Marine research groups need an untethered, self-propelled vehicle that carries sensors to 6,000 m, swims survey lines, and can stop and hold its place beside a find. A small maker of underwater instruments builds each one to order for a single institute. Its only welder does small steel work, and two vehicles a year cannot pay for press or moulding dies.

The ships are chartered. Their cranes lift at one point, by a shackle with a 22 mm pin, and no swimmer goes in: once up, the vehicle must hand the crew its own line. On deck it stands in the sun at 50 °C; at the bottom the water is at 2 °C. It is charged overnight with the hull closed. No fault may keep it down, not even a complete loss of power. Some customers will later add an instrument section amidships, so the hull must part there.

| Target or limit | Value |
|---|---|
| Volume | 2 a year |
| Working depth | 6,000 m |
| Length; hull width | at most 3.3 m; 0.8 m |
| Mass in air | at most 350 kg |
| Endurance at 4 knots | at least 6 h |
| Sideways push at standstill, holding depth | at least 35 N |
| Crane load at the lifting point, snatch included | 9,600 N |
| Lift gained by the emergency release | at least 70 N |
| Surfacing after complete power loss | after 1 day at the earliest, 7 at the latest |
| Spare lift at the surface, line paid out | at least 20 N |
| Radio and light after the main battery fails | at least 12 h |
| Highest voltage | 120 V DC |
| Recharge | at most 10 h |
| Cost to build, without customer's instruments | €350,000 |

---

**What the brief loads on the vehicle**

At 6,000 m everything sees about 600 bar. At 4 knots (2.06 m/s) a 0.70 m hull with a drag coefficient near 0.15 needs ½ × 1,025 × 2.06² × 0.385 × 0.15 ≈ 130 N. The crane load of 9,600 N, halved for snatch, is 489 kg: a 300 kg vehicle with nearly 190 l of water still aboard.

**Design decisions**

1. **Let the sea in.** A dry hull 700 mm across, in strong titanium at 512 MPa, needs a 44 mm wall, and 1.5 m of it weighs about 600 kg. Many small dry housings would fit the mass, but each needs machining, seals and a pressure test, which adds cost. So the hull floods, and nearly every electric unit is cast or potted.

2. **Lift above, weight below.** Twelve blocks of rigid foam with hollow glass spheres stand on a deck 20 mm above the axis, and two more are bolted on at the stern. Batteries and most equipment hang under the deck, so the hull rights itself. A short, fat hull, 3.0 m by 0.70 m, holds the foam within the length limit.

3. **A frame without welds.** A welded tube frame is beyond the shop. Ten 5 mm bulkheads, 3 mm folded boxes and 3 or 5 mm spines are laser cut, bent and screwed together; tenons carry shear from spine to deck. Titanium grade 2 resists the sea. The frame weighs an estimated 45 kg; stainless steel would add 35 kg, and the foam to float that another 36 kg, making 371 kg.

4. **One lifting point beside a joint that opens.** The middle spine rises through the skin as a 5 mm lug. Its 26 mm eye takes the ships' 22 mm pin, and beside it 2 × 17 × 5 mm carries 9,600 N at 56 MPa. Just ahead, two bulkheads meet on twelve M8 bolts, where an instrument section can go in. In a lift the spines pull on this joint with an estimated 9.6 kN. One flange alone would yield, so a cleat gives each spine a second: 4,800 N × 21.5 mm on a 110 × 5 mm section is 225 MPa, against a yield of 275. Sixteen keel slots drain the hull.

5. **Shells that change length.** Laminated shells take too many hours. Four ABS half shells, 3 mm thick, are vacuum formed over plugs, and their shape draws off freely. Cold and pressure shorten a shell by up to 8 mm; 30 K of sun lengthens it by 2.6 mm. Each is therefore fixed at its outer end and slides on the side rails, with 5.5 mm between the shells at the ring seam.

6. **Propulsion without a shaft seal.** A motor in a dry housing needs a seal against 600 bar, and one propeller would roll the hull with its torque. Two flooded ring motors turn opposite ways on a hollow titanium carrier, with eight and seven blades. At about 370 rpm and 60% efficiency, each gives 6 N m of its rated 12. Acetal bearings run in seawater on titanium journals. They start with 0.8 mm of play, because cold and pressure close them by about 0.6. A duct with 3 mm of tip clearance guards the blades' tips.

7. **Fins that hold without power.** In a 4 m/s wash a fin gives about 150 N, some 20 mm behind its stock: 3 N m, or 6 for the rudder pair. I design each axis for 15. A 1 N m gearmotor turns a Tr10 × 2 screw. With friction of 0.17 at thread and thrust washer it pushes about 480 N, and at the 33 mm arm that is 15.8 N m amidships and more at either end of travel. The thread locks itself, so no brake is needed.

8. **Hovering with two pumps.** Fixed tunnel thrusters would need two at each end. Instead, one centrifugal pump at each end has a nozzle that a stepper turns about the long axis. The stern jet can leave in any direction, the bow jet only through four ducts: up, down and to each side. A jet of 450 mm² at 8.1 m/s gives 1,025 × 0.00045 × 8.1² = 30 N. For that the pump needs 0.72 N m at 3,830 rpm. Its motor is rated 0.85 N m, and 4,500 rpm at 110 V, so it still reaches that speed when the batteries are down to 94 V. The stepper's 0.8 N m becomes 2.7 N m through 4 to 1 at 85%.

9. **Two ways to drop one weight.** A steel disc of 9.3 kg weighs 80 N in the sea and hangs on two hooks. Friction and the return spring ask about 60 N of the solenoid, which gives 180 N, or 125 N on a low reserve. Without any power, the magnesium bolt that carries the disc corrodes through. A second such latch frees the nose float. Two springs push it off with 63 N, and it draws out 8 m of line. On deck a cradle, supplied with the vehicle, bears the disc from below, and stays behind when the crane lifts. Transport screws would hold the disc too, but if they were left in, neither way of dropping it would work; so it has no holes for them.

10. **Power under 120 V.** Four batteries of seven cells in series give 104 V, and 117.6 V fully charged; a fifth would break the limit. They hold 4 × 25.9 × 50 = 5,180 Wh. A converter supplies 24 V, and a separate reserve feeds watchdog, releases, beacon and flasher.

11. **Buoyancy to spare at the surface.** A pump moves oil between a 4 l titanium vessel and two bladders. Emptying 3.8 l from the vessel gains 38 N.

**Making two a year**

- Sheet parts are laser cut, with bend radii of 2.5 thicknesses, and drilled in jigs.
- Round titanium and acetal parts are turned; the foam blocks are milled.
- Fins, pump casings, impellers and blade rings are printed in nylon powder, which needs no dies.
- Motors, solenoids, batteries, cast electronics, modems, the vessel and connectors are bought. Two boards are potted in the shop.

**Leads and hoses**

Wet-mate plugs come in two sizes, keyed by service, so a 104 V plug does not enter a 24 V socket. Leads at 104 V are orange. The leads to the bow run outside the batteries through bushed holes, which a small plug also passes. Stern leads go through the carrier. Three oil lines join pump, vessel and bladders.

**Assembly and service**

1. Build the frame from the middle joint outward, then fit spines and rails.
2. Fit the stern foam, ring motors, steering gear, stern jet and tail covers.
3. Fit the bow jet and nose release, modems, equipment, batteries and weight release.
4. Fit ballast, foam, duct, fins and shells.
5. Fit mast, switch key, weight with a new bolt, and nose float; then trim in a tank.

The shells come off with the duct in place. Batteries come out downward in pairs.

**Check against the brief**

The model that follows doesn't yet have the two changes asked for below; both hold up its release. The deck cradle of point 9 is still to be drawn, too.

- Volume, 2 a year: met; no part needs a press or moulding die.
- Depth: to be tested, unit by unit.
- Length and width: met, 3.0 m of 3.3 and 0.70 m of 0.8.
- Mass: about 300 kg by estimate; to be weighed.
- Endurance: 536 W for propulsion at 50% overall efficiency and 100 W for electronics take 3.8 kWh in 6 h, of 5.2; to be tested.
- Sideways push: 38 N at full depth, by estimate; to be tested. There the denser sea makes the hull up to 23 N light, by estimate. The stern jet holds the hull down and still spares √(30² − 23²) = 19 N sideways, and the bow one matches it, 38 N without turning. Jets of 25 N would leave 25 + √(25² − 23²) = 34.8 N, and so unevenly that the hull turns. Where it hangs neutral, the jets give 60 N. Pump motors and the hull's tilt have to be tested at these thrusts, and the hull's lightness measured at depth: at 25 N, only 2 × √(30² − 25²) = 33 N would be left.
- Crane load: missed. On the estimated pull, the joint has only a fifth in hand. A lift above a crew needs at least half: the two spines that meet there and their cleats must be of thicker sheet. Its size has to be worked out afresh, because wider bends move the bolts, and not only here: at the next bulkheads each spine has a single flange, whose pull must be worked out too. A proof lift has to follow.
- Emergency lift: met, 80 N against 70.
- Power loss: the bolt's neck needs 0.3 to 0.6 Ah at 4 to 8 mA, which is 1.6 to 6.3 days from launch. At 4 knots the batteries last 8 h, so a failure at their end leaves 29 h at the earliest; to be tested.
- Surface lift: about 25 N after the float has gone; to be settled in the tank.
- Line for the crew: the float draws out 8 m; to be tested at sea. After a complete loss of power it is missed, as the latch stays shut: the float needs a magnesium link of its own, with the line tied on the float's side of it. Still to be worked out are a place in the nose where the sea gets at the link, its cathode, and a neck that bears the springs' 63 N and parts in time.
- Radio and light: 96 Wh at 4 W is 24 h, less the watchdog's share; to be tested.
- Voltage: met, 117.6 V of 120.
- Recharge: 50 Ah at 10 A is 5 h, through a socket behind a hole in the shell, which leaves another 5 for the taper at full voltage. Not shown after a day at 50 °C: lithium cells are usually charged only below 45 °C, so how long the batteries take to cool in the closed hull has to be measured.
- Middle section: the hull parts at the joint, and the computer has a spare socket; met. The leads that cross the joint will need extensions, and the heavier vehicle a new crane rating.
- Heat and cold: the shells have room to move; to be tested.
- Cost: not costed; parts and hours have to be priced against the €350,000 before release. The flooded hull, sheet frame, formed shells and printed parts serve it.

One weak spot remains: the hull's lightness at depth costs power and sideways push in every hover. If the push measured there falls short of 35 N, vessel and bladders must grow, by up to 2.3 l for the 23 N, so that the hull can be made neutral at the bottom.

design.py (build123d, millimetres) builds the pieces and their assembly, and ends with product, the parts list, where each made piece names the folder of its shop programs. Its other words: bodies: what moves as one, the first standing still; joins: how the copies of a body hold; joints: a tree, each at 0 in the pose drawn; loops: pins that close a linkage; couples: gears, screws, belts and cables; springs: their two ends; cables: drawn only; order: each copy with the way it comes from, and how far; show: about six seconds of the product at work; yearly: how many are made in a year; spec: the ratings, loads, sizes and flows of such a product; drives: what moves each axis; balances: it walks, flies, swims or balances. Part 1 of 4:

FILE: design.py
"""A flooded, pressure-tolerant underwater vehicle for 6000 m, with a penguin-shaped hull.

Hull coordinates: x toward the nose, y to port, z up from the hull's axis.
"""
import math
from collections import namedtuple
from functools import cache

from build123d import *


# ---------------------------------------------------------------- skin
AXIS_Z = 350
OUTLINE = [(-1058, 103), (-800, 202), (-500, 287), (-200, 337), (30, 350), (300, 335), (600, 282), (900, 199), (1195, 107)]  # x, radius
STERN_X, RING_SEAM_X, BOW_X = OUTLINE[0][0], 30, OUTLINE[-1][0]
SKIN, SEAM = 3, 1.5  # wall of the formed shells
SHRINK, SLIDE = 0.0065, 8  # cold and 600 bar shrink the shells; they are fixed at bow and stern, and slide on the rails between
GROW, RING_GAP = 3, 5.5  # 30 K of sun lengthen each shell by 2.6, toward the ring seam
DRAIN, DRAIN_X, DRAIN_Y = (100, 14, 6), {"Fore": (130, 260), "Aft": (-260, -390)}, (-60, -20, 20, 60)  # slots in the keel empty the hull under the crane
CHARGE_X, CHARGE_ANGLE = 70, 37  # the hole over the charging socket, to starboard under the side seam
PORT_D, PORT_Y = 30, 80  # holes over the foam bolts, the bow jet and the charging socket
MODEM_X, MODEM_OPENING = 146, 164
MODEM_D, MODEM_L, MODEM_TOP = 130, 200, 422
GUARD_R, GUARD_WIRE, LEG_WIRE, LEG_AT, LEG_BEND = 75, 6, 5, 76, 10
LUG_X, LUG_Z, LUG_R, LUG_EYE, LUG_AFT = -35, 374, 30, 26, -110  # the eye takes a 22 mm shackle pin
MAST_X, MAST_RAKE, MAST_H, AERIAL_H = -252, 4, 198, 320
MAST_FOOT, MAST_SCREW, MAST_SOCKET = (84, 52, 14), (-31, 18), (12, 15)
BEACON_X, BEACON_Y, BEACON_RAKE, BEACON_H = -162, 14, 18, 115
FLOAT_X, TIP_X, NOSE_X, TIP_R = BOW_X + 1, 1400, 1500, 39

# ---------------------------------------------------------------- frame
SHEET, PLATE = 3, 5
BEND_R = {t: 2.5 * t for t in (SHEET, PLATE)}  # the least that ASTM B265 allows in grade 2
# Nine stations make eight sections; the fifth is a bolted pair, where a payload section goes in. Each has x and the way its tabs point.
BULKHEADS = {"1": (1190, -1), "2": (1036, -1), "3": (660, -1), "4": (345, -1), "5 fore": (RING_SEAM_X + PLATE / 2, 1),
             "5 aft": (RING_SEAM_X - PLATE / 2, -1), "6": (-200, -1), "7": (-490, -1), "8": (-775, -1), "9": (-1047.5, 1)}
Section = namedtuple("Section", "fore aft half depth spine bolt")  # its bulkheads, its box, its spine's thickness, x and y of its foam bolts
SECTIONS = {2: Section("2", "3", 100, 70, SHEET, (786, PORT_Y)), 3: Section("3", "4", 170, 130, PLATE, (463, PORT_Y)), 4: Section("4", "5 fore", 170, 130, PLATE, (285, PORT_Y)),
            5: Section("5 aft", "6", 170, 130, PLATE, (-30, 126)), 6: Section("6", "7", 170, 130, PLATE, (-334, 150)), 7: Section("7", "8", 130, 90, SHEET, (-632, PORT_Y))}
RAILS = {"Fore rail": ("2", "3", "4", "5 fore"), "Aft rail": ("5 aft", "6", "7", "8", "9"), "Stern arm": ("8", "9")}
RAIL_W, RAIL_FLAT, TAB_SCREW, TAB_END = 34, (36, 62), 26.5, 12
DATUMS, SHELL_SCREW_Z, NUT_PLATE, NUT_PLATE_AT = ("1", "9"), 9.5, (32, 30), 37
# Each shell has eight screws a side: one at each bulkhead, and one half way between. Lifted full to the seam, a lower shell
# puts 110 N at most on one, 220 N in a snatch: 12 MPa in the ABS, and a quarter of what would tear it out.
BAY_SCREWS, BAY_FLAT = {"Fore rail": (785, 440, 189), "Aft rail": (-135, -409, -697), "Stern arm": ()}, 48
GUIDE_PITCH, GUIDE_SHOULDER, GUIDE_THREAD = 10, (4, SHEET + 0.15), 4.5  # two shoulder screws DIN 923 M3 keep each nut plate on its rail
DECK_Z, FLANGE, WEB_SCREW_Z = 20, 28, -116
UNDER_DECK = DECK_Z - SHEET
SPINE_DEPTH, SPINE_DROP, SPINE_FLANGE, SPINE_BOLT_Y = 110, 4, 33, 21.5
SPINE_LEG, TENON, TENON_PLAY = 48, 24, 0.4
SPINE_BOLT_Z, CLEAT_L, CLEAT_BOLT_X = (16, 55, 94), 40, 28
RIM, JOINT_RIM, UPRIGHT, JOINT_UPRIGHT, CROSSBAR = 16, 24, 60, 72, (-12, 28)
JOINT_BOLTS = 12
JOINT_SCREW_RISE = 38  # box 4's lower screws at the joint stand well above its webs' edges, so that the webs bear on a long stretch of flange in a lift
LOOM, LOOM_BULKHEADS = (181, -148), ("3", "4", "5 fore", "5 aft", "6", "7")  # the long leads pass outside the batteries
LOOM_BUSH, LOOM_HOLE = (22, 6), 24.4  # a small plug passes the bush's bore beside a lead
FOAM_Y, FOAM_GAP, FOAM_SEAT, FOAM_WASHER = 4, 1.5, 43.5, (25, 1.5, 5.3)
# Wells in the foam for modem, beacon and mast: from x, to x, out to y, down to z. Channels lead on to the deck, for posts and leads: from x, to x, out to y.
FOAM_WELLS = {4: (MODEM_X - 86, MODEM_X + 86, 86, 172), 5: (BEACON_X - 18, -100, 28, 235), 6: (MAST_X - 50, -190, 32, 250)}
FOAM_CHANNELS = {4: [(MODEM_X + a, MODEM_X + b, y) for a, b, y in ((-50, -30, 82), (-30, 30, 36), (30, 50, 82))], 5: [(-140, -100, 20)], 6: [(MAST_X - 50, MAST_X - 18, 21)]}
WELL_R = 12
SKIRT_Z, SKIRT_INSET = -10, 25  # each block reaches down into the trough between its box and the rail, clear of tabs and nut plates
# The tail is heavy. Foam is cut back at the bow and added at the stern, and plates on bulkhead 2 level the hull; their number is settled in the tank.
FOAM_BOW_X, FOAM_STERN_X, STERN_FOAM_BOLT = 840, -985, (105, 42)
TRIM_STACKS, TRIM_T, TRIM_R, TRIM_TOP, TRIM_SCREW = (5, 3), 10, 132, -62, (58, -84)
# Plates on both webs of section 5 set weight and roll: from none to four a side, 3 kg either way, which tilts the hull by one degree.
BALLAST_STACK, BALLAST, BALLAST_Z, BALLAST_SCREW = 2, (134, 72), -48, 45
POST_D, STANDOFF, TIE, CLINCH_HOLE = 12, 60, (65, 49), 6.4
SEAT_SIDE, SEAT_POST, SEAT_Z = 168, (40, 74), MODEM_TOP - MODEM_L - PLATE
MODEM_PCD, MODEM_SOCKET = 90, 30
SWITCH_KEY, SWITCH_KEY_AT, SWITCH_THREAD = (12, 140), (-72, 50), 13  # the key stands on the top modem's seat, in reach from a boat
KEEL_MODEM_X, KEEL_MODEM_OPENING = 755, 140

# ---------------------------------------------------------------- main drive
CARRIER_D, CARRIER_BORE, CARRIER_FLANGE, CARRIER_PILOT, CARRIER_PCD, CARRIER_END_PCD = 100, 80, (146, 8), 90, 128, 90
JOURNAL_D, JOURNAL_L, COLLAR, JOURNAL_PLAY = 112, 11, (128, 2), 0.8  # the acetal bearings close by 0.6 at depth
STATOR_D, STATOR_L, WATER_GAP = 148, 40, 1.5
MAGNET_D, MAGNET_L, MAGNET_PCD = 176, 44, 166
HUB_D, BEARING_T, KEY, KEY_SEAT = 192, 6.8, (8, 7, 25), 4
BEARING_HOLE, BEARING_WELL = 5, (9, 2.4)  # wide holes and flat seats let the acetal shrink under its screws' heads at depth
GLAND, LEAD_SLOT, CARRIER_TURN = (11, 12), 12, 45  # each stator's lead leaves its bore opposite the key
MOTOR_PITCH = STATOR_L + 2 * JOURNAL_L
PROPELLER_X = (STERN_X - MOTOR_PITCH / 2, STERN_X - 3 * MOTOR_PITCH / 2)
TIP_D, BLADE_PITCH = 388, 420
BLADE = [(84, 58, 9), (110, 60, 7.5), (140, 62, 6), (170, 61, 4.6), (198, 56, 3.4)]  # radius, chord, thickness
DIAGONAL = Location(Plane((0, 0, 0), z_dir=(2, 2, 1)))  # a blade ring lies across the printer's room
DUCT_X, DUCT_L, DUCT_BORE, DUCT_NOSE_R = -1040, 160, TIP_D + 6, 212
DUCT_CREST, DUCT_EDGE = (55, 222), (DUCT_L, 203.5)  # aft of the lip, radius
DUCT_THROAT, DUCT_EXIT_R = (34, 125), 200.5
DUCT_SCREWS, RIB_R = (13, 100), 228
STRUT_T, STRUT_ROOT, STRUT_SCREWS = 12, (-872, -955), (-905, -938)

# ---------------------------------------------------------------- tail
TAIL_X, TAIL_END_X, TAIL_R, TAIL_END_R = STERN_X - 2 * MOTOR_PITCH, -1396, 96, 67
CAP = [(0, TAIL_END_R), (29, 65.5), (48, 62.5), (78, 49), (97, 28), (104, 0)]  # aft of its rim, radius
STOCK_X, STOCK_D, STOCK_TOP, FIN_PINS = -1300, 12, 170, (120, 150)
FIN_R, FIN_NOSE, FIN_TAIL, FIN_RANGE, RUDDER_SET = DUCT_CREST[1], 29, 90, 30, 20
FISHTAIL = [(FIN_NOSE, 0), (23, 5.5), (8, 9.6), (-10, 9.6), (-40, 6), (-68, 3), (-80, 3.6), (-FIN_TAIL, 6)]  # ahead of the stock, half thickness
FIXED_FIN_T, FIXED_FIN_SCREWS, FIXED_FIN_SEAT = 16, (-1222, -1250), 15
# Steering gear
TAIL_PLATE_T, TAIL_PLATE_R, END_PLATE_X, END_PLATE_R = 8, 90, -1334.5, 70
BEARER_W, BEARER_R, BEARER_SCREW_R, COVER_SCREW_X, PAD = 20, 51, (79, 61), -1280, 4
CENTRE_BAR, CENTRE_HOLES, TILLER_ARM, TILLER_W, TILLER_L = 30, (22, -1226, -1254), 33, 22, 43
TILLER_H, FORK_ROOT, TRUNNION_D, NUT_L, SLOT_ROOT = 2 * TILLER_ARM - CENTRE_BAR - 2.4, 14, 10, 18, 27
SPINDLE_D, SPINDLE_LEAD, SPINDLE_HUB, SPINDLE_X = 10, 2, (14, 14.5), -1251.6  # Tr10 x 2, self-locking
SPINDLE_PLAY = 0.2  # its thread is cut so much thinner than the standard's: cold and 600 bar take 0.13 out of the play in the acetal nut
THRUST_WASHER, SHIM = (15, 1.5, 6.2), (12, 1, 6)
SENSOR_AT, SENSOR = (STOCK_X + 23, -7), (16, 14, 12)
FIN_MAGNET, FIN_MAGNET_SEAT, FIN_MAGNET_ANGLE, FIN_MAGNET_Z = (10, 4), (10.1, 2.5), -30, 23  # it stands out of the tiller's hub, toward the angle sensor
MOTOR_WAY, SENSOR_WAY, MOTOR_LEAD_R = (30, 16), (28, 19), 34  # radius and diameter of the holes in the tail plate; a plug passes each
TURNS = {"top": 0, "port": -90, "starboard": 90, "bottom": 180}
STEERING = {"rudder": ("top", RUDDER_SET), "port elevator": ("port", 0), "starboard elevator": ("starboard", 0)}

# ---------------------------------------------------------------- hover jets
JET_BASE_R, JET_BASE_T, JET_SPIGOT_D, JET_POST_R, JET_POSTS = 63, 8, 40, 54, (67.5, 157.5, -157.5, -67.5)
MODULE, PINION_TEETH, GEAR_TEETH, GEAR_W, BACKLASH = 1, 17, 68, 8, 0.15
GEAR_CENTRES, GEAR_Z = MODULE * (PINION_TEETH + GEAR_TEETH) / 2, JET_BASE_T + 0.2
# The volute's mouth runs close inside the bow's ducts or the tail cap, so the holes in the skin are the nozzle: 450 mm2 or more of jet, which gives 30 N
# at 8.1 m/s and 0.34 bar. With what leaks that is 4.1 l/s, at which the impeller makes 0.72 bar before losses at 3830 rpm, for 0.72 N m; the throat passes it at 6.6 m/s.
VOLUTE_Z, VOLUTE_FLOOR, VOLUTE_H, VOLUTE_PCD, VOLUTE_WALL = GEAR_Z + GEAR_W, 5, 22, 58, 3
SCROLL = [(30, 35), (49, 315)]  # radius and angle at the cutwater and at the throat
NOZZLE_W, NOZZLE_R, NOZZLE_GAP, NOZZLE_LAND, LID_PCD, INLET_D = 40, 59, 0.5, 8, 108, 34
JET_DUCT, JET_DUCT_WALL, JET_DUCT_GAP = (56, PORT_D), 3, 0.3  # at the skin
NOZZLE_Z = VOLUTE_Z + VOLUTE_FLOOR + VOLUTE_H / 2
HALL_BODY, HOME_THREAD, MAGNET_SEAT = 14, JET_BASE_T - 0.5, 3.9
IMPELLER_D, IMPELLER_Z, HOME_R, HOME_ANGLE, SIEVE_D, SIEVE_PITCH, SIEVE_ROW = 56, 22, 27, 60, 8, 9.5, 8.2
# Potted motors that run in the sea: diameter, length, shaft, its length, pilot, screw, its circle, how many
Motor = namedtuple("Motor", "d length shaft reach pilot screw pcd screws")
FIN_MOTOR, PUMP_MOTOR, STEPPER = Motor(34, 60, 6, 12, 0, 4, 22, 2), Motor(42, 55, 8, 26, 14, 3, 25, 4), Motor(35, 56, 5, 16, 22, 3, 29, 2)

# ---------------------------------------------------------------- releases
HOOK_PIVOT, HOOK_TAIL, HOOK_CATCH, HOOK_LIP, HOOK_PIN, HOOK_SWING = (18, 22), 11, 38, 3.5, 4, 16
STROKE = round(HOOK_TAIL * math.sin(math.radians(HOOK_SWING)), 1)
RELEASE_D, RELEASE_H, RELEASE_SCREW, RELEASE_SEAT, SOLENOID, ARMATURE_D = 56, 30, 17, 50, (60, 30), 24
STUD_HEAD, STUD_NECK, STUD_PILOT, ROD_HOLE = (2 * HOOK_PIVOT[0], 6), 24, (20, 6), 9
DRUM_D, DRUM_BARREL, DRUM_BORE, DRUM_L, DRUM_FLANGES, DRUM_PCD = 136, 112, 76, 48, (8, 4), 94
SPRING_D, SPRING_WIRE, SPRING_COILS, SPRING_FREE, SPRING_L = 14.1, 1.2, 15, 86, 30  # they push for 56; the float is off the drum after 45
SPRING_SEAT = 14
VENT_D, VENT_PCD = 8, 68  # the sea follows the float through bulkhead 1
WEIGHT_X, WEIGHT_D, WEIGHT_H, WEIGHT_GUIDE, HANGER_Z, HANGER_W = -88, 166, 62, 60, -234, 90
# The timed release is a cell in the open sea: the bare neck of a lacquered magnesium bolt, in a bare stainless cage that its head bears on.
# The neck parts when 0.26 g are gone, 0.3 to 0.6 Ah: three days at the 4 to 8 mA that the cage's 35 cm2 draw.
WEIGHT_BOLT, BOLT_THREAD, BOLT_NECK, WEIGHT_WELL, WELL_VENTS = 60, 22, (5, 8), 40, (6, 32)
CAGE_D, CAGE_BORE, CAGE_L, CAGE_FLOOR = 22, 16, 32, 4

# ---------------------------------------------------------------- equipment in the lower half
BATTERY, BATTERY_Y, BATTERY_TOP, STRAP_X, STRAP_W = (285, 157, 204), 84, 12, 85, 30
MONITOR = (110, 90, 6)
BATTERY_POLES, BATTERY_BUS = {"plus": (-122, 22, "plus"), "minus": (-122, -22, "minus")}, {"bus in": (0, 22), "bus out": (0, -22)}
SOCKET_H, MODULE_FLANGE = 8, 5
# Wet-mate connectors: the micro circular size bears 10 A a contact, the power size 50 A. Each service has its second key at an angle of its own.
Service = namedtuple("Service", "plug key d nose length")
MICRO, POWER = (15, 8, 22), (26, 16, 30)
SERVICES = {"signal": Service("Wet-mate plug", 60, *MICRO), "24 V": Service("Low supply plug", 90, *MICRO), "104 V": Service("High supply plug", 120, *MICRO),
            "jet motor": Service("Jet motor plug", 150, *MICRO), "plus": Service("Plus plug", 60, *POWER), "minus": Service("Minus plug", 180, *POWER),
            "24 V main": Service("Low power plug", 90, *POWER), "104 V main": Service("High power plug", 120, *POWER), "ring motor": Service("Ring motor plug", 150, *POWER)}
BLANKS = {"payload": "Blanking plug", "shore": "Charging cap"}
# The vessel is of grade 5, which yields at 830 MPa; 600 bar give 512 in its barrel and 412 in its domes
VESSEL_AT, VESSEL_D, VESSEL_BORE, VESSEL_L, DOME_R, VESSEL_FOOT = (-292, -84), 160, 140, 165, 76, (44, 20)
VESSEL_H, VESSEL_POST, CLAMP_SIDE, CLAMP_T = DOME_R + 1 + VESSEL_L, 64, 170, 10
CHARGE_R, BRACKET, BRACKET_SCREW = 303, (57, 62, 35), (330, 16)  # the socket's mouth lies just under the skin, so 18 of its cap or of the shore plug stand out for the fingers
TRAY, TRAY_SCREW, TRAY_SEAT, TRAY_FLOOR, SPACER_L = (120, 116, 48), (50, 51), 22, 12, 4  # 30 of potting cover the board; the jackets are stripped for the last 12 only
GLAND_PLATE_T, GLAND_PLATE_SCREW, POURING_HOLE = 10, (25, 51), (44, 30, 6)
Gland = namedtuple("Gland", "thread flats height bore")
GLANDS = {"Cable gland": Gland(12, 15, 20, 7), "Large cable gland": Gland(16, 20, 24, 10)}  # their inserts close on the jackets, and are drawn open
GLAND_PITCH, GLAND_THREAD, KEY_SOCKET_H = 1.5, 8, 6
BOARD, BOARD_R, BOARD_SCREW = (104, 84, 1.6), 4, (47, 37)
TRAYS = {"Power board": (-565, -61), "Watchdog board": (-565, 61)}
BOARD_LEADS = {  # x, y, cores, mm2, the jacket's diameter
    "Power board": {"in": (40, 0, 2, 4, 9), "stern": (-38, -25, 2, 2.5, 7), "bow": (-38, -8, 2, 1.5, 6), "computer": (-38, 9, 2, 1.5, 6), "reserve": (-38, 26, 2, 1.5, 6)},
    "Watchdog board": {"in": (44, -27, 2, 1.5, 6), "switch": (44, -9, 3, 0.5, 5), "computer": (44, 8, 3, 0.5, 5), "depth": (44, 25, 3, 0.5, 4), "key": (3, -21, 3, 0.5, 4),
                       "flasher": (-34, 25, 2, 0.5, 4), "beacon": (-34, 9, 2, 0.5, 4), "weight": (-34, -7, 2, 1.5, 5), "float": (-34, -23, 2, 1.5, 5)}}
WIRE_HOLES = {0.5: (4.6, 1.15), 1.5: (6, 2.15), 2.5: (7.2, 3), 4: (12, 3.75)}  # by a core's mm2: pitch, diameter
Cast = namedtuple("Cast", "size sockets nipples", defaults=[{}])  # a module that is cast in silicone; a socket is x, y and, unless it is for signals, its service
MODULES = {
    "Main switch": Cast((70, 240, 55), {"minus": (16, -84, "minus"), "plus": (16, 84, "plus"), "charge": (16, -50, "104 V"), "bus": (16, -18), "key": (16, 8),
                                         "bow": (-16, -90, "104 V"), "converter": (-16, -68, "104 V"), "pump": (-16, -40, "104 V"), "stern": (-16, -18, "104 V"),
                                         "front": (-16, 22, "104 V main"), "rear": (-16, 56, "104 V main"), "watchdog": (-16, 88)}),
    "Charging socket": Cast((30, 62, 35), {"shore": (0, 0, "104 V")}),
    "Converter": Cast((125, 146, 60), {"in": (-20, -35, "104 V"), "out": (-30, 36, "24 V main")}),
    "Reserve battery": Cast((125, 146, 85), {"out": (-42, 20, "24 V"), "charge": (-42, -42, "24 V")}),
    "Navigation unit": Cast((110, 136, 95), {"data": (-30, 32)}),
    "Computer": Cast((130, 140, 55), {"navigation": (45, 34), "batteries": (45, 10), "modem": (45, -12), "aerial": (45, -34), "bow": (0, 38), "payload": (0, 0), "pump": (0, -38),
                                      "drives": (-45, 38), "watchdog": (-45, -16), "power": (-45, -38, "24 V")}),
    "Buoyancy pump": Cast((90, 130, 110), {"power": (25, -20, "104 V"), "bus": (25, 30)}, {"vessel": (0, 0), "starboard": (-25, -30), "port": (-25, 30)}),
    "Bladder": Cast((110, 226, 96), {}, {"oil": (0, -75)}),
    "Motor driver": Cast((120, 118, 50), {"power": (40, -20, "104 V main"), "bus in": (40, 22), "bus out": (-8, 22), "motor": (-40, 0, "ring motor")}),
    "Bow driver": Cast((100, 150, 40), {"power": (-32, -42, "24 V"), "jet": (-32, -20, "104 V"), "bus": (-32, 42), "modem": (-32, 2), "depth": (-5, -42),
                                        "pump": (30, -18, "jet motor"), "stepper": (30, 2, "24 V"), "home": (30, 24)}),
    "Depth sensor": Cast((40, 76, 35), {"data": (0, 0)}),
    "Stern driver": Cast((100, 180, 40), {"power": (36, -60, "24 V"), "jet": (36, 0, "104 V"), "bus": (36, 60), "rudder": (-34, 34, "24 V"), "port elevator": (14, 36, "24 V"),
                                          "starboard elevator": (-34, -34, "24 V"), "rudder angle": (-34, 0), "port elevator angle": (-12, 36), "starboard elevator angle": (-12, -36),
                                          "pump": (14, 0, "jet motor"), "stepper": (14, -36, "24 V"), "home": (-12, -58)}),
}

# Metric screws: pitch, clearance hole, cap head, its key, button head, its key
METRIC = {3: (0.5, 3.4, 5.5, 2.5, 5.7, 2), 4: (0.7, 4.5, 7, 3, 7.6, 2.5), 5: (0.8, 5.5, 8.5, 4, 9.5, 3), 6: (1, 6.6, 10, 5, 10.5, 4), 8: (1.25, 9, 13, 6, 14, 5)}
NUTS = {"ISO4032 M5": (8, 4.7, 4.7), "ISO7040 M6": (10, 5.2, 7), "ISO7040 M8": (13, 6.8, 9.2)}  # across flats, height of the hexagon, height
X, Y, Z = Vector(1, 0, 0), Vector(0, 1, 0), Vector(0, 0, 1)
ON_FLOOR, HANGING = (Align.CENTER, Align.CENTER, Align.MIN), (Align.CENTER, Align.CENTER, Align.MAX)
SIDES = (1, -1)


# ================================================================ geometry
@cache
def outline_curvatures():
    """Second derivatives of the natural cubic spline through OUTLINE."""
    m = [0.0] * len(OUTLINE)
    for _ in range(60):
        for i in range(1, len(m) - 1):
            (a, p), (b, q), (c, r) = OUTLINE[i - 1:i + 2]
            m[i] = (6 * ((r - q) / (c - b) - (q - p) / (b - a)) - (b - a) * m[i - 1] - (c - b) * m[i + 1]) / (2 * (c - a))
    return m


def hull(x, inset=0.0):
    """Radius at station x of the surface that lies inset under the skin's outside."""
    i = min(max(sum(x > row[0] for row in OUTLINE) - 1, 0), len(OUTLINE) - 2)
    (a, p), (b, q), m = OUTLINE[i], OUTLINE[i + 1], outline_curvatures()
    h, t = b - a, (x - a) / (b - a)
    radius = p * (1 - t) + q * t + h * h / 6 * (((1 - t) ** 3 - 1 + t) * m[i] + (t ** 3 - t) * m[i + 1])
    slope = (q - p) / h + h / 6 * ((1 - 3 * (1 - t) ** 2) * m[i] + (3 * t * t - 1) * m[i + 1])
    return radius - inset * math.hypot(1, slope)


def meridian(x0, x1, inset, n=24):
    steps = [k / n for k in range(n + 1)]
    return Edge.make_spline([Vector(x := x0 + (x1 - x0) * t, hull(x, inset)) for t in steps], parameters=steps)


def tail(x):
    """Radius of the tail cone."""
    return TAIL_R + (TAIL_END_R - TAIL_R) * (x - TAIL_X) / (TAIL_END_X - TAIL_X)


def polar(r, angle):
    return r * math.cos(math.radians(angle)), r * math.sin(math.radians(angle))


def ring(count, pcd, start=0):
    return [polar(pcd / 2, start + 360 * k / count) for k in range(count)]


def corners(a, b):
    return [(i * a, j * b) for i in SIDES for j in SIDES]


def spot(point, normal=Z):
    """A place on a face; its z points out of the face."""
    return Location(Plane(Vector(point), z_dir=normal))


def spots(points, z, way=1):
    return [spot((x, y, z), Z * way) for x, y in points]


def normal(at):
    return Plane(at).z_dir


def aft(x):
    return Pos(x, 0, 0) * Rot(0, -90, 0)


def forward(x):
    return Pos(x, 0, 0) * Rot(0, 90, 0)


def turn(side):
    return Rot(TURNS[side], 0, 0)


def corner(a, b, c, radius):
    """Where an arc round the corner b begins and ends, and its directions there."""
    u, v = (b - a).normalized(), (c - b).normalized()
    back = radius * math.tan(math.radians(u.get_angle(v)) / 2)
    return b - u * back, u, b + v * back, v


def section(points, edge=0.0):
    """Half section (radius, z) of a round piece; its square outer corners are broken by edge."""
    points, out = [Vector(p) for p in points], []
    sense = sum(a.cross(b).Z for a, b in zip(points, points[1:] + points[:1]))
    for a, b, c in zip(points[-1:] + points, points, points[1:] + points[:1]):
        u, v = (b - a).normalized(), (c - b).normalized()
        out += [b - u * edge, b + v * edge] if edge and b.X > 0 and u.cross(v).Z * math.copysign(1, sense) > 0.9 else [b]
    return Plane.XZ * Face(Wire.make_polygon(out))


def folded(line, t):
    """Section of a sheet t thick along its middle line, with the brake's radius in every bend."""
    line = [Vector(p) for p in line]
    marks = [(line[0], (line[1] - line[0]).normalized())]
    for a, b, c in zip(line, line[1:], line[2:]):
        p, u, q, v = corner(a, b, c, BEND_R[t] + t / 2)
        marks += [(p, u), (q, v)]
    marks.append((line[-1], marks[-1][1]))
    left, right = ([(p + Z.cross(u) * side * t / 2, u) for p, u in marks] for side in SIDES)
    edges = [Edge.make_tangent_arc(p, u, q) if k % 2 else Edge.make_line(p, q) for face in (left, right) for k, ((p, u), (q, _)) in enumerate(zip(face, face[1:]))]
    return Face(Wire([*edges, Edge.make_line(left[0][0], right[0][0]), Edge.make_line(left[-1][0], right[-1][0])]))


def toothed(teeth):
    """Outline of an involute spur gear, 20 degrees, with a tooth on +x."""
    pitch = MODULE * teeth / 2
    base, tip, root = pitch * math.cos(math.radians(20)), pitch + MODULE, pitch - 1.25 * MODULE
    involute = lambda r: math.degrees(math.tan(a := math.acos(min(base / r, 1))) - a)
    half = lambda r: 90 / teeth - math.degrees(BACKLASH / 2 / pitch) + involute(pitch) - involute(r)
    low, edges = max(base, root), []
    for middle in (360 * k / teeth for k in range(teeth)):
        for side in SIDES:
            edges.append(Edge.make_three_point_arc(*(polar(r, middle + side * half(r)) for r in (low, (low + tip) / 2, tip))))
            if root < low:
                edges.append(Edge.make_line(polar(root, middle + side * half(low)), polar(low, middle + side * half(low))))
        edges.append(Edge.make_line(polar(tip, middle - half(tip)), polar(tip, middle + half(tip))))
        edges.append(Edge.make_line(polar(root, middle + half(low)), polar(root, middle + 360 / teeth - half(low))))
    return Face(Wire(edges))


# Drilled holes: place, diameter, depth, whether it ends in the drill's point, kind, countersink, pitch
Drilled = namedtuple("Drilled", "at d depth blind kind sink pitch", defaults=[False, "plain", 0, 0])


def tapped(places, m, depth, blind=False, pitch=0):
    return [Drilled(at, m, depth, blind, "tapped", 0, pitch or METRIC[m][0]) for at in places]


def clear(places, m, depth, sunk=False):
    return [Drilled(at, METRIC[m][1], depth, False, "plain", 2.24 * m * sunk) for at in places]


def plain(places, d, depth, blind=False, kind="plain"):
    return [Drilled(at, d, depth, blind, kind) for at in places]


def drill(holes, curved=False):
    """Cuts the holes from the piece that is being built; in a doubly curved skin they are spline faces like it."""
    tools = []
    for hole in holes:
        r, bottom = hole.d / 2, hole.depth + (0 if hole.blind else 1)
        points = [(0, 1), (hole.sink / 2 + 1, 1), (r, r - hole.sink / 2)] if hole.sink else [(0, 1), (r, 1)]
        points.append((r, -bottom))
        if hole.blind and hole.kind == "tapped":
            points += [(r := r - hole.pitch / 2, -bottom), (r, -(bottom := bottom + 3 * hole.pitch))]
        points.append((0, -bottom - 0.6 * r * hole.blind))
        tools.append(hole.at * Solid.revolve(section(points), 360, Axis.Z))
    add([tool.transform_geometry(Matrix()) for tool in tools] if curved else tools, mode=Mode.SUBTRACT)


# ================================================================ frame
def station(name):
    return BULKHEADS[name][0]


def rim(name):
    """A shell is held by its edges, so its crown sinks by twice its shrinkage."""
    return round(min(hull(station(name) + side * PLATE / 2, SKIN) for side in SIDES) * (1 - 2 * SHRINK), 1)


def span(n):
    """The faces of the bulkheads that bound a section: aft, fore."""
    return station(SECTIONS[n].aft) + PLATE / 2, station(SECTIONS[n].fore) - PLATE / 2


def middle(n):
    return round(sum(span(n)) / 2)


def seam_x(name):
    """Where the shells are screwed to the rails: beside a bulkhead's tab, or at one of BAY_SCREWS."""
    return station(name) + BULKHEADS[name][1] * (TAB_SCREW + NUT_PLATE_AT * (name not in DATUMS)) if name in BULKHEADS else name


def flat(name):
    """The straight length of the port rail's outside at such a place, just under the skin: fore end, aft end."""
    if name in BULKHEADS:
        x, way = BULKHEADS[name]
        ends = sorted((x + way * (TAB_SCREW - RAIL_FLAT[0]), x + way * (TAB_SCREW + RAIL_FLAT[name not in DATUMS])), reverse=True)
    else:
        ends = [name + side * BAY_FLAT / 2 for side in SIDES]
    return [Vector(u, math.sqrt(hull(u, SKIN) ** 2 - (RAIL_W / 2) ** 2) - 0.15) for u in ends]


def on_line(a, b, x, under=0.0):
    """The place at station x on the line from a aft to b, or so much under it; z points out of the hull."""
    out = (b - a).normalized().cross(Z)
    out *= math.copysign(1, out.Y)
    return spot(a + (b - a) * ((x - a.X) / (b.X - a.X)) - out * under, out)


def tab_spot(name, under=0.0):
    return on_line(*flat(name), station(name) + BULKHEADS[name][1] * TAB_SCREW, under)


def seam_spot(name, under=0.0):
    """The middle of the shells' two screws there; x points forward along the rail."""
    at = on_line(*flat(name), seam_x(name), under)
    return Location(Plane(at.position, normal(at).cross(Z), normal(at)))


def shell_spots(name):
    """The places of those screws, above and below the seam."""
    return [Pos(0, 0, side * SHELL_SCREW_Z) * seam_spot(name) for side in SIDES]


def slide_spot(name, under=0.0):
    """The middle of those screws' travel."""
    return seam_spot(name, under) * Pos(math.copysign((SLIDE - GROW) / 2, seam_x(name) - RING_SEAM_X), 0, 0)


def flats(rail):
    return sorted(RAILS[rail] + BAY_SCREWS[rail], key=seam_x, reverse=True)


def sliding(rail):
    """The places at which the shells slide on a rail."""
    return [name for name in flats(rail) if name not in DATUMS and rail != "Stern arm"]


def guide_spots(rail):
    return [slide_spot(name, PLATE) * at for name in sliding(rail) for at in spots(ring(2, GUIDE_PITCH), 0, -1)]


def strut_spots(under=0.0):
    line = flat("8")[1], flat("9")[0]
    return [on_line(*line, x) * Pos(0, 0, -under) for x in STRUT_SCREWS]


def box_screws(n, end):
    """(y, z) of the screws in a box's fore (1) or aft (-1) flanges; the two ends are staggered."""
    s = SECTIONS[n]
    rise = JOINT_SCREW_RISE if s.aft == "5 fore" else 10
    return [(side * (s.half + 16), z) for side in SIDES for z in ((-22, 24 - s.depth) if end > 0 else (-36, rise - s.depth))]


def spine_foot(name):
    """The lower edge of the spines' flanges at a bulkhead. At the joint it lies low, so that the pull passes under the modem."""
    return (SEAT_Z - 12 if name.startswith("5") else rim(name) - SPINE_DROP) - SPINE_DEPTH


SPINE_ENDS, LUG_SCREWS = ("2", "8"), [(SPINE_BOLT_Y, z) for z in (265, 320)]


def spine_bolts(name):
    """(y, z) of the bolts that join two spines through a bulkhead, or of the screws where the spines end."""
    return [(SPINE_BOLT_Y, spine_foot(name) + rise) for rise in ((38, 68) if name in SPINE_ENDS else SPINE_BOLT_Z)]


def cleat_bolts():
    return [(-y - PLATE, z) for y, z in spine_bolts("5 aft")]


def legs(n):
    return span(n)[0] + SPINE_LEG, span(n)[1] - SPINE_LEG


def flange_spots(n, end, points, t):
    return [spot((span(n)[end > 0] - end * t, y, z), X * -end) for y, z in points]


def joint_bolts():
    return ring(JOINT_BOLTS, 2 * rim("5 aft") - JOINT_RIM, 15)


def jet_posts():
    return [polar(JET_POST_R, angle) for angle in JET_POSTS]


def trim_screws():
    return [(side * TRIM_SCREW[0], TRIM_SCREW[1]) for side in SIDES]


BRACKET_AT = Pos(station("5 fore") + PLATE / 2, 0, 0) * Rot(90 + CHARGE_ANGLE, 0, 0)  # z runs out to the charging hole


def bracket_spots(x):
    return [spot((x, side * BRACKET_SCREW[1], BRACKET_SCREW[0]), X) for side in SIDES]


def bulkhead_holes(name):
    face = lambda points, way=1: [spot((way * PLATE / 2, y, z), X * way) for y, z in points]
    home, holes = Pos(-station(name), 0, 0), []
    for n, s in SECTIONS.items():
        for end in [end for end, which in zip(SIDES, (s.fore, s.aft)) if which == name]:
            holes += tapped(face(box_screws(n, end)), 5, PLATE)
    if name not in DATUMS:
        holes += tapped(face(spine_bolts(name)), 5, PLATE) if name in SPINE_ENDS else clear(face(spine_bolts(name)), 6, PLATE)
    for tab in tab_turns(name):
        holes += tapped([home * tab * at for at in shell_spots(name)], 4, PLATE) if name == "1" else tapped([home * tab * tab_spot(name, PLATE)], 5, PLATE)
    if name == "1":
        holes += clear(face(corners(*TIE)), 5, PLATE, True) + clear(face(ring(2, DRUM_PCD, 90)), 5, PLATE) + clear(face(ring(2, 2 * RELEASE_SCREW)), 4, PLATE)
    if name == "2":
        holes += clear(face(corners(*TIE) + [(v, -u) for u, v in jet_posts()], -1), 5, PLATE, True) + tapped(face(corners(*TRIM_SCREW)), 5, PLATE)
    if name.startswith("5"):
        holes += clear(face(joint_bolts()), 8, PLATE) + clear(face(cleat_bolts()), 6, PLATE)
        holes += clear(face(box_screws(5, 1) + LUG_SCREWS if name == "5 fore" else box_screws(4, -1)), 5, PLATE)  # for the tips of the other half's screws
    if name == "5 aft":
        holes += tapped(face(LUG_SCREWS), 5, PLATE)
        holes += clear([home * BRACKET_AT * at for at in bracket_spots(-PLATE)], 5, PLATE)  # for the tips of the charging bracket's screws
    if name == "5 fore":
        holes += tapped([home * BRACKET_AT * at for at in bracket_spots(0)], 5, PLATE)
    if name == "8":
        holes += tapped([home * at * Pos(0, 0, -MODULE_FLANGE) for at in module_spots("Stern driver")], 3, PLATE)
        holes += tapped([home * foam_bolt(8, side) * Pos(0, 0, -FOAM_SEAT) for side in SIDES], 5, PLATE)
    if name == "9":
        holes += clear(face(ring(8, CARRIER_PCD, 22.5)), 6, PLATE)
    return holes


def tab_turns(name):
    return [Rot(angle, 0, 0) for angle in range(0, 360, 90 if name in RAILS["Stern arm"] else 180)]


def tab_line(name):
    """Middle line of a bulkhead's port tab: its root, its knee and its end."""
    x, way = BULKHEADS[name]
    under = PLATE / 2 if name == "1" else 1.5 * PLATE
    screw, along = tab_spot(name, under).position - X * x, (flat(name)[0] - flat(name)[1]).normalized() * way
    knee = screw - along * (screw.X / along.X)
    end = screw + along * TAB_END
    return corner(knee - Y, knee, end, BEND_R[PLATE] + PLATE / 2)[0] - Y * 4, knee, end


def ribs(name):
    """What stays of a large bulkhead inside its rim, as (y, z) of two corners on the port side."""
    boxes = [s for s in SECTIONS.values() if name in (s.fore, s.aft)]
    narrow, wide, root = min(boxes, key=lambda s: s.half), max(s.half for s in boxes), tab_line(name)[0].Y - 20
    kept = [((0, 0), ((JOINT_UPRIGHT if name.startswith("5") else UPRIGHT) / 2, AXIS_Z)), ((0, CROSSBAR[0]), (AXIS_Z, CROSSBAR[1])), ((root, -40), (AXIS_Z, 56))]
    if name == "8":  # it carries the stern driver, the stern foam and two more tabs
        return kept + [((0, 0), (AXIS_Z, 56)), ((72, -114), (AXIS_Z, 0)), ((0, root), (40, AXIS_Z)), ((0, -AXIS_Z), (40, -root))]
    return kept + [((wide - 8, -AXIS_Z), (wide + FLANGE + 2, 0)), ((narrow.half - 8, -narrow.depth - 4), (wide, 0))]


def windows(name):
    """The openings of a bulkhead, in (y, z): they lighten it and pass the looms."""
    with BuildSketch() as sketch:
        if name in DATUMS:
            Circle(10 if name == "1" else CARRIER_PILOT / 2)
            if name == "1":
                with PolarLocations(VENT_PCD / 2, 6):
                    Circle(VENT_D / 2)
        elif name == "2":
            with Locations((0, -72)):
                RectangleRounded(84, 94, 14)
            with Locations((-88, 42), (88, 42)):
                Circle(15)
        else:
            Circle(rim(name) - (JOINT_RIM if name.startswith("5") else RIM))
            for (y0, z0), (y1, z1) in ribs(name):
                with Locations(*((side * (y0 + y1) / 2, (z0 + z1) / 2) for side in SIDES)):
                    Rectangle(y1 - y0, z1 - z0, mode=Mode.SUBTRACT)
            fillet(sketch.vertices(), 5)
            if name in LOOM_BULKHEADS:
                with Locations(*((side * LOOM[0], LOOM[1]) for side in SIDES)):
                    Circle(LOOM_HOLE / 2)
    return sketch.sketch


@cache
def make_bulkhead(name):
    line = tab_line(name)
    root = line[0].Y + 1
    with BuildPart() as bulkhead:
        with BuildSketch(Plane.YZ):
            Circle(rim(name))
            add(windows(name), mode=Mode.SUBTRACT)
            with PolarLocations(root, len(tab_turns(name))):  # the rail passes here; the tab has a relief on each side
                RectangleRounded(60, RAIL_W + 2 * (PLATE + 1), 2.5, align=(Align.MIN, Align.CENTER), mode=Mode.SUBTRACT)
        extrude(amount=PLATE / 2, both=True)
        for tab in tab_turns(name):
            extrude(tab * folded(line, PLATE), RAIL_W / 2, both=True)
        drill(bulkhead_holes(name))
    return bulkhead.part


def rail_holes(rail):
    holes = clear([tab_spot(name) for name in RAILS[rail]], 5, PLATE, True) + tapped(guide_spots(rail), 3, PLATE)
    if rail == "Aft rail":
        holes += tapped(shell_spots("9"), 4, PLATE)
    return holes + (clear(strut_spots(), 5, PLATE) if "9" in RAILS[rail] else [])


@cache
def make_rail(rail):
    """A strip behind the shells' seam, cranked at every screw to follow the hull."""
    names = flats(rail)
    outside = [p for name in names for p in flat(name)]
    outside[0] = on_line(*flat(names[0]), station(names[0]) + 1).position
    outside[-1] = on_line(*flat(names[-1]), station(names[-1]) - 1).position
    ways = [normal(on_line(a, b, a.X)) for a, b in zip(outside, outside[1:])]
    line = [p - (u + v) * (PLATE / 2 / (1 + u.dot(v))) for p, u, v in zip(outside, ways[:1] + ways, ways + ways[-1:])]
    with BuildPart() as strip:
        extrude(folded(line, PLATE), RAIL_W / 2, both=True)
        for name in sliding(rail):
            with BuildSketch(Plane(slide_spot(name))):
                with GridLocations(0, 2 * SHELL_SCREW_Z, 1, 2):
                    SlotCenterToCenter(SLIDE + GROW, PLATE)
            extrude(amount=-PLATE, mode=Mode.SUBTRACT)
        drill(rail_holes(rail))
    return strip.part


def nut_plate_holes():
    return tapped(spots(ring(2, 2 * SHELL_SCREW_Z, 90), 0), 4, SHEET)


@cache
def make_nut_plate():
    """It slides behind a rail, captive on two shoulder screws. The shells' two screws are only snug, and set with thread-locker."""
    with BuildPart() as plate:
        with BuildSketch():
            RectangleRounded(*NUT_PLATE, 8)
            SlotCenterToCenter(GUIDE_PITCH + SLIDE + GROW, GUIDE_SHOULDER[0] + 0.3, mode=Mode.SUBTRACT)
        extrude(amount=-SHEET)
        drill(nut_plate_holes())
    return plate.part


FLOAT_LEAD = -67  # the angle at which the nose solenoid's lead runs aft


def trim_holes():
    tips = [(-y, -z) for y, z in spine_bolts("2")]  # the upper stack lies over the spine's screws
    return clear(spots(trim_screws() + tips, TRIM_T), 5, TRIM_T)


@cache
def make_trim_plate():
    y, z = polar(94, FLOAT_LEAD)
    with BuildPart() as plate:
        with BuildSketch() as outline:
            Circle(TRIM_R)
            with Locations((0, TRIM_TOP)):
                Rectangle(2 * TRIM_R, 2 * TRIM_R, align=(Align.CENTER, Align.MAX), mode=Mode.INTERSECT)
            fillet(outline.vertices(), 5)
            with Locations((y, TRIM_TOP), (-y, TRIM_TOP)):
                SlotCenterToCenter(2 * (TRIM_TOP - z), 12, 90, mode=Mode.SUBTRACT)
        extrude(amount=TRIM_T)
        drill(trim_holes())
    return plate.part


def ballast_holes():
    return clear(spots(ring(2, 2 * BALLAST_SCREW), TRIM_T), 5, TRIM_T)


@cache
def make_ballast_plate():
    with BuildPart() as plate:
        with BuildSketch():
            RectangleRounded(*BALLAST, 5)
        extrude(amount=TRIM_T)
        drill(ballast_holes())
    return plate.part


def ballast_spots(out):
    return [spot((middle(5) + u, side * (SECTIONS[5].half + out), BALLAST_Z), Y * side) for side in SIDES for u, _ in ring(2, 2 * BALLAST_SCREW)]


def deck_tops(n):
    """Screws that go down through the deck into posts; the foam is relieved over their heads."""
    return {2: [(KEEL_MODEM_X + v, u) for u, v in corners(*SEAT_POST)], 6: [(VESSEL_AT[0] + u, VESSEL_AT[1] + v) for u, v in corners(VESSEL_POST, VESSEL_POST)]}.get(n, [])


def modem_posts():
    return [(MODEM_X + u, v) for u, v in corners(*SEAT_POST)]


def web_spots(n, out=0.0):
    """Screws in the box's webs, for the battery straps or the weight hanger."""
    xs = {3: [middle(3) + STRAP_X, middle(3) - STRAP_X], 4: [middle(4) + STRAP_X, middle(4) - STRAP_X], 5: [WEIGHT_X + 28, WEIGHT_X - 28]}.get(n, [])
    return [spot((x, side * (SECTIONS[n].half + out), WEB_SCREW_Z), Y * side) for side in SIDES for x in xs]


def tray_spots(board, z):
    return spots([(TRAYS[board][0] + u, TRAYS[board][1] + v) for u, v in corners(*TRAY_SCREW)], z, -1)


DECK_LEADS = {4: (MODEM_X, 0), 5: (BEACON_X + 46, 0), 6: (MAST_X - 34, 4)}  # where leads come down from the back


def clinch_spots(n):
    """Self-clinching nuts inside a box, for the foam bolts and for the screws in its webs."""
    x, y = SECTIONS[n].bolt
    return spots([(x, side * y) for side in SIDES], UNDER_DECK, -1) + [at * Rot(180, 0, 0) for at in web_spots(n, -SHEET) + ballast_spots(-SHEET) * (n == 5)]


def deck_windows(n):
    """Place and size of a window over each large unit aft of the main switch; they lighten the stern."""
    units = [(at.position, MODULES[name].size) for name, places in MODULE_AT.items() for at in places if at.position.Z == UNDER_DECK] + [(Vector(at), TRAY) for at in TRAYS.values()]
    return [((at.X, at.Y), size[0] - 40, size[1] - 40) for at, size in units if span(n)[0] < at.X < min(span(n)[1], MODULE_AT["Main switch"][0].position.X)]


def box_holes(n):
    x0, x1 = span(n)
    feet = [at * Pos(0, 0, -MODULE_FLANGE) for name in MODULES for at in module_spots(name)] + [at for board in TRAYS for at in tray_spots(board, UNDER_DECK)]
    holes = tapped([at for at in feet if x0 < at.position.X < x1 and abs(at.position.Y) < SECTIONS[n].half + 1], 3, SHEET)
    holes += plain([at * Rot(180, 0, 0) * Pos(0, 0, SHEET) for at in clinch_spots(n)], CLINCH_HOLE, SHEET)
    holes += clear(spots(modem_posts() if n == 4 else deck_tops(n), DECK_Z), 5, SHEET)
    both = lambda end: box_screws(n, 1) + box_screws(3 if (n, end) == (4, 1) else n, -1)  # the second pair clears the tips of the next box's screws
    return holes + [hole for end in SIDES for hole in clear(flange_spots(n, end, both(end), SHEET), 5, SHEET)]


@cache
def make_box(n):
    """An upturned channel between two bulkheads: the foam stands on its deck, the equipment hangs under it."""
    s, (x0, x1), setback = SECTIONS[n], span(n), SHEET + BEND_R[SHEET]
    y, z, length = s.half - SHEET / 2, DECK_Z - SHEET / 2, x1 - x0
    with BuildPart() as box:
        extrude(Plane.YZ.offset(x0 + setback) * folded([(-y, -s.depth), (-y, z), (y, z), (y, -s.depth)], SHEET), length - 2 * setback, dir=X)
        for side in SIDES:
            a, b, out = x0 + SHEET / 2, x1 - SHEET / 2, side * (s.half + FLANGE)
            extrude(Pos(0, 0, -s.depth) * folded([(a, out), (a, side * y), (b, side * y), (b, out)], SHEET), s.depth - 12, dir=Z)
        if n != 6:  # the bladders lie on the webs of section 6
            with BuildSketch(Plane.XZ):
                with Locations((middle(n), -48 if s.depth > 100 else -s.depth / 2 + 5)):
                    with GridLocations((length - 40) / 2, 42, 2, 1 + (s.depth > 100)):
                        SlotOverall((length - 40) / 2 - 24, 26)
            extrude(amount=s.half + 1, both=True, mode=Mode.SUBTRACT)
        with BuildSketch(Plane.XY.offset(DECK_Z)):
            if n in DECK_LEADS:
                with Locations(DECK_LEADS[n]):
                    Circle(LOOM_HOLE / 2)
            else:  # it lets the air out
                with Locations((middle(n), 0)):
                    Circle(12)
            with Locations(*((x, 0) for x in legs(n))):
                Rectangle(TENON + TENON_PLAY, s.spine + TENON_PLAY)
            for at, *size in deck_windows(n):
                with Locations(at):
                    RectangleRounded(*size, 12)
            if n == 6:
                with Locations(VESSEL_AT):
                    Circle(VESSEL_FOOT[1] / 2 + 0.2)
        extrude(amount=-SHEET, mode=Mode.SUBTRACT)
        drill(box_holes(n))
    return box.part


MAST_AT = Pos(MAST_X, 0, hull(MAST_X, SKIN) - 3) * Rot(0, -MAST_RAKE, 0)
BEACON_AT = Pos(BEACON_X, BEACON_Y, hull(BEACON_X)) * Rot(0, -BEACON_RAKE, 0)
MAST_ANGLES = [MAST_AT, MAST_AT * Rot(0, 0, 180)]


def angle_spots(y):
    return [spot((x, y, -24), Y) for x in (-9, -26)]


def beacon_spots(y):
    return [spot((0, y - BEACON_Y, z), Y) for z in (-34, -56)]


CLEAT_AT = {n: Pos(span(n)[n == 5], 0, spine_foot("5 aft") + SPINE_DEPTH / 2) * Rot(0, angle, 0) for n, angle in ((4, 0), (5, 180))}


def cleat_spots(y, way=1):
    return [spot((CLEAT_BOLT_X, y, rise - SPINE_DEPTH / 2), Y * way) for rise in SPINE_BOLT_Z]


def cleat_holes():
    return clear(cleat_spots(-PLATE / 2) + [spot((PLATE, -SPINE_BOLT_Y - PLATE, rise - SPINE_DEPTH / 2), X) for rise in SPINE_BOLT_Z], 6, PLATE)


@cache
def make_spine_cleat():
    """A second flange, to starboard, for each spine at the payload joint. Under the crane the two share a pull of 9.6 kN, at 225 MPa at most."""
    with BuildPart() as cleat:
        extrude(folded([(PLATE / 2, -SPINE_FLANGE - PLATE), (PLATE / 2, -PLATE), (CLEAT_L, -PLATE)], PLATE), SPINE_DEPTH / 2, both=True)
        drill(cleat_holes())
    return cleat.part


def spine_holes(n):
    s, holes = SECTIONS[n], []
    for end, name in zip(SIDES, (s.fore, s.aft)):
        holes += clear(flange_spots(n, end, spine_bolts(name), s.spine), 5 if name in SPINE_ENDS else 6, s.spine)
    if n in CLEAT_AT:
        holes += clear([CLEAT_AT[n] * at for at in cleat_spots(PLATE / 2)], 6, PLATE)
    if n == 5:
        holes += clear(flange_spots(n, 1, LUG_SCREWS, PLATE), 5, PLATE) + tapped([BEACON_AT * at for at in beacon_spots(PLATE / 2)], 5, PLATE)
    if n == 6:
        holes += tapped([angle * at for angle in MAST_ANGLES for at in angle_spots(PLATE / 2)], 5, PLATE)
    return holes

@cache
def make_spine(n):
    """The top chord of the frame; two legs with tenons pass its shear to the deck. That of section 5 rises through the skin as the lifting lug."""
    s, (x0, x1) = SECTIONS[n], span(n)
    t, level = s.spine, s.spine + BEND_R[s.spine] + 3
    (top0, top1), (foot0, foot1) = ([rim(name) - SPINE_DROP for name in (s.aft, s.fore)], [spine_foot(name) for name in (s.aft, s.fore)])
    a, b = x0 + level, x1 - level
    centre = lambda x: foot0 + (foot1 - foot0) * (x - a) / (b - a) + SPINE_DEPTH / 2
    with BuildPart() as spine:
        extrude(folded([(x0 + t / 2, SPINE_FLANGE), (x0 + t / 2, 0), (x1 - t / 2, 0), (x1 - t / 2, SPINE_FLANGE)], t), LUG_Z + 2 * LUG_R, dir=Z)
        with BuildSketch(Plane.XZ):
            Polygon((x0, top0), (x0, foot0), (legs(n)[1] if n == 4 else a, foot0), (b, foot1), (x1, foot1), (x1, top1), (b, top1), (a, top0), align=None)
            for x in legs(n):
                Polygon((x - 30, centre(x)), (x - 16, DECK_Z), (x + 16, DECK_Z), (x + 30, centre(x)), align=None)
                with Locations((x, DECK_Z)):
                    Rectangle(TENON, 2 * SHEET - TENON_PLAY)
            if n == 4:  # it dips under the modem
                with Locations((MODEM_X + SEAT_SIDE / 2 + 2, foot0 + SPINE_DEPTH)):
                    RectangleRounded(AXIS_Z, AXIS_Z, 8, align=(Align.MAX, Align.MIN), mode=Mode.SUBTRACT)
                holes = [(MODEM_X + u, foot0 + SPINE_DEPTH / 2) for u in (-35, 35)] + [(282, top1 - 58)]
            elif n == 5:
                add(lug_outline(b))
                with Locations((LUG_X, LUG_Z)):
                    Circle(LUG_EYE / 2, mode=Mode.SUBTRACT)
                holes = [(-95, top0 - 62), (LUG_X, 205)]
            else:
                count = int((b - a) // 80)
                holes = [(x, centre(x)) for x in (a + (b - a) * (k + 0.5) / count for k in range(count - (n == 6)))]
            with Locations(*holes):
                Circle(24, mode=Mode.SUBTRACT)
        extrude(amount=SPINE_FLANGE + 1, both=True, mode=Mode.INTERSECT)
        drill(spine_holes(n))
    return spine.part


def lug_outline(front):
    eye, base = Vector(LUG_X, LUG_Z), rim("5 aft") - 40
    feet = [Vector(front, rim("5 aft") - SPINE_DROP), Vector(LUG_AFT, hull(LUG_AFT) - 4)]
    touch = [eye + (foot - eye).normalized().rotate(Axis.Z, side * math.degrees(math.acos(LUG_R / (foot - eye).length))) * LUG_R for foot, side in zip(feet, SIDES)]
    with BuildSketch() as lug:
        with BuildLine():
            Polyline(touch[1], feet[1], (LUG_AFT, base), (front, base), feet[0], touch[0])
            ThreePointArc(touch[0], eye + Y * LUG_R, touch[1])
        make_face()
    return lug.sketch


def post_holes(length):
    return tapped([spot((0, 0, length)), spot((0, 0, 0), -Z)], 5, 14, True)


POSTS = {"Standoff": STANDOFF, "Tie rod": station("1") - station("2") - PLATE, "Modem post": SEAT_Z - DECK_Z, "Vessel post": VESSEL_H}


@cache
def make_post(name):
    with BuildPart() as post:
        revolve(section([(0, 0), (POST_D / 2, 0), (POST_D / 2, POSTS[name]), (0, POSTS[name])], 0.5), Axis.Z)
        drill(post_holes(POSTS[name]))
    return post.part


# ================================================================ foam and shells
FOAM_SECTIONS = (*SECTIONS, 8)


def foam_span(n):
    """The blocks stand off the joint by the heads and nuts of its bolts."""
    if n == 8:
        return FOAM_STERN_X, station("8") - PLATE / 2
    return span(n)[0] + (5.5 if n == 4 else FOAM_GAP), min(span(n)[1] - (11 if n == 5 else FOAM_GAP), FOAM_BOW_X)


def foam_inside(n):
    """y of a block's inner face: beside the spine, or beside the stern arm."""
    return FOAM_Y if n in SECTIONS else DECK_Z


def foam_skirt(n):
    """Plan of a port block's skirt: the inner edge, then the outer one, each from its aft end."""
    return [Vector(x, SECTIONS[n].half + FOAM_GAP) for x in foam_span(n)], [Vector(x, round(hull(x, SKIRT_INSET))) for x in foam_span(n)]


def foam_bolt(n, side):
    """The seat of a block's bolt, which goes down into the deck; the stern blocks are bolted to bulkhead 8."""
    if n == 8:
        return spot((foam_span(n)[1] - FOAM_SEAT, side * STERN_FOAM_BOLT[0], STERN_FOAM_BOLT[1]), -X)
    return spot((SECTIONS[n].bolt[0], side * SECTIONS[n].bolt[1], DECK_Z + FOAM_SEAT))


def foam_channels(n, side):
    """What is milled from a block's inner face. Its ends are rebated for the spine's flanges, the cleats and their bolts."""
    channels = list(FOAM_CHANNELS.get(n, []))
    if n in SECTIONS:
        x0, x1 = span(n)
        ends = (x0 - 7, x1 - 17) if side > 0 else {4: [x0 - 7], 5: [x1 - 20]}.get(n, [])
        channels += [(x, x + 20, SPINE_FLANGE + (3 if side > 0 else 8)) for x in ends if x < FOAM_BOW_X]
        if n in CLEAT_AT:
            start = x0 if n == 4 else x1 - CLEAT_L - 2
            channels.append((start, start + CLEAT_L + 2, 8 if side > 0 else 20))
    return channels


def foam_holes(n, side):
    holes = clear([foam_bolt(n, side) * Rot(180, 0, 0) * Pos(0, 0, FOAM_SEAT)], 5, FOAM_SEAT)
    return holes + plain(spots([p for p in deck_tops(n) if p[1] * side > 0], DECK_Z, -1), 12, 5, True)


@cache
def make_foam(n, side):
    """A quarter block of buoyancy foam, to port (1) or starboard (-1)."""
    x0, x1 = foam_span(n)
    with BuildPart() as block:
        with BuildSketch():
            with BuildLine():
                add(skin := meridian(x0, x1, SKIN + FOAM_GAP, 8))
                Polyline(skin @ 1, (x1, 0), (x0, 0), skin @ 0)
            make_face()
        revolve(axis=Axis.X, revolution_arc=90)
        split(bisect_by=Plane.XY.offset(DECK_Z))
        split(bisect_by=Plane.ZX.offset(foam_inside(n)))
        if n in SECTIONS:
            inner, outer = foam_skirt(n)
            with BuildSketch(Plane.XY.offset(DECK_Z)):
                Polygon(*inner, *outer[::-1], align=None)
            extrude(amount=SKIRT_Z - DECK_Z)
        for a, b, y in foam_channels(n, side):
            with Locations((a, 0, 0)):
                Box(b - a, y, AXIS_Z, align=Align.MIN, mode=Mode.SUBTRACT)
        if n in FOAM_WELLS:
            a, b, y, z = FOAM_WELLS[n]
            with BuildSketch(Plane.XZ):
                with Locations((a, z)):
                    RectangleRounded(b - a, AXIS_Z, WELL_R, align=Align.MIN)
            extrude(amount=-y, mode=Mode.SUBTRACT)
        with Locations(foam_bolt(n, 1)):
            Cylinder(PORT_D / 2, AXIS_Z, align=ON_FLOOR, mode=Mode.SUBTRACT)
        if side < 0:
            mirror(about=Plane.XZ, mode=Mode.REPLACE)
        drill(foam_holes(n, side))
    return block.part


BOW_JET = forward(station("2") + PLATE / 2 + STANDOFF)
STERN_JET = aft(END_PLATE_X - PLATE - STANDOFF) * Rot(0, 0, -135)
BOW_JET_X = BOW_JET.position.X + NOZZLE_Z
STRUT_SLOT = STRUT_T + 1
STRUT_OPENING = ((STRUT_ROOT[0] + STERN_X - 6) / 2, 0, STRUT_ROOT[0] - STERN_X + 16, STRUT_SLOT, 3.5)
DRAINS = {half: [(x, y, *DRAIN) for x in xs for y in DRAIN_Y] for half, xs in DRAIN_X.items()}
# Openings in each shell's crown: x, y, length, width, corner radius; each leaves room for the shell to slide. A lower shell is made rim down, like an upper one.
OPENINGS = {
    "Fore upper shell": [(MODEM_X - 2, 0, MODEM_OPENING + 4, MODEM_OPENING, 4), (BOW_JET_X, 0, PORT_D, PORT_D, PORT_D / 2),
                         *((SECTIONS[n].bolt[0], side * PORT_Y, PORT_D, PORT_D, PORT_D / 2) for n in (2, 3) for side in SIDES)],
    "Fore lower shell": [(KEEL_MODEM_X, 0, KEEL_MODEM_OPENING, KEEL_MODEM_OPENING, KEEL_MODEM_OPENING / 2), *DRAINS["Fore"]],
    "Aft upper shell": [((LUG_AFT + 14) / 2, 0, 24 - LUG_AFT, 8, 3.5), (MAST_X + 1, 0, MAST_FOOT[0] + 10, MAST_FOOT[1] + 3, 10),
                        (BEACON_X - 21, BEACON_Y, 68, 13, 6), STRUT_OPENING],
    "Aft lower shell": [(WEIGHT_X + 3, 0, WEIGHT_D + 16, WEIGHT_D + 16, WEIGHT_D / 2 + 8), STRUT_OPENING, *DRAINS["Aft"]],
}
STRUT_NOTCH, NOTCH_D = (STRUT_ROOT[1] - 14, STRUT_ROOT[0] - 12), 63


def notch_line(side):
    """Middle line of the round-ended notch in an aft shell's rim."""
    return [Vector(x, side * hull(x, SKIN + 1 - NOTCH_D / 2)) for x in STRUT_NOTCH]


def shell_span(name):
    return (RING_SEAM_X + RING_GAP / 2, BOW_X) if name.startswith("Fore") else (STERN_X, RING_SEAM_X - RING_GAP / 2)


def on_skin(at):
    """A place moved along its z on to the outside of the skin."""
    for _ in range(12):
        at = at * Pos(0, 0, 0.9 * (hull(at.position.X) - math.hypot(at.position.Y, at.position.Z)))
    return at


def shell_stations(name):
    x0, x1 = shell_span(name)
    return [place for place in (*BULKHEADS, *(x for xs in BAY_SCREWS.values() for x in xs)) if x0 < seam_x(place) < x1]
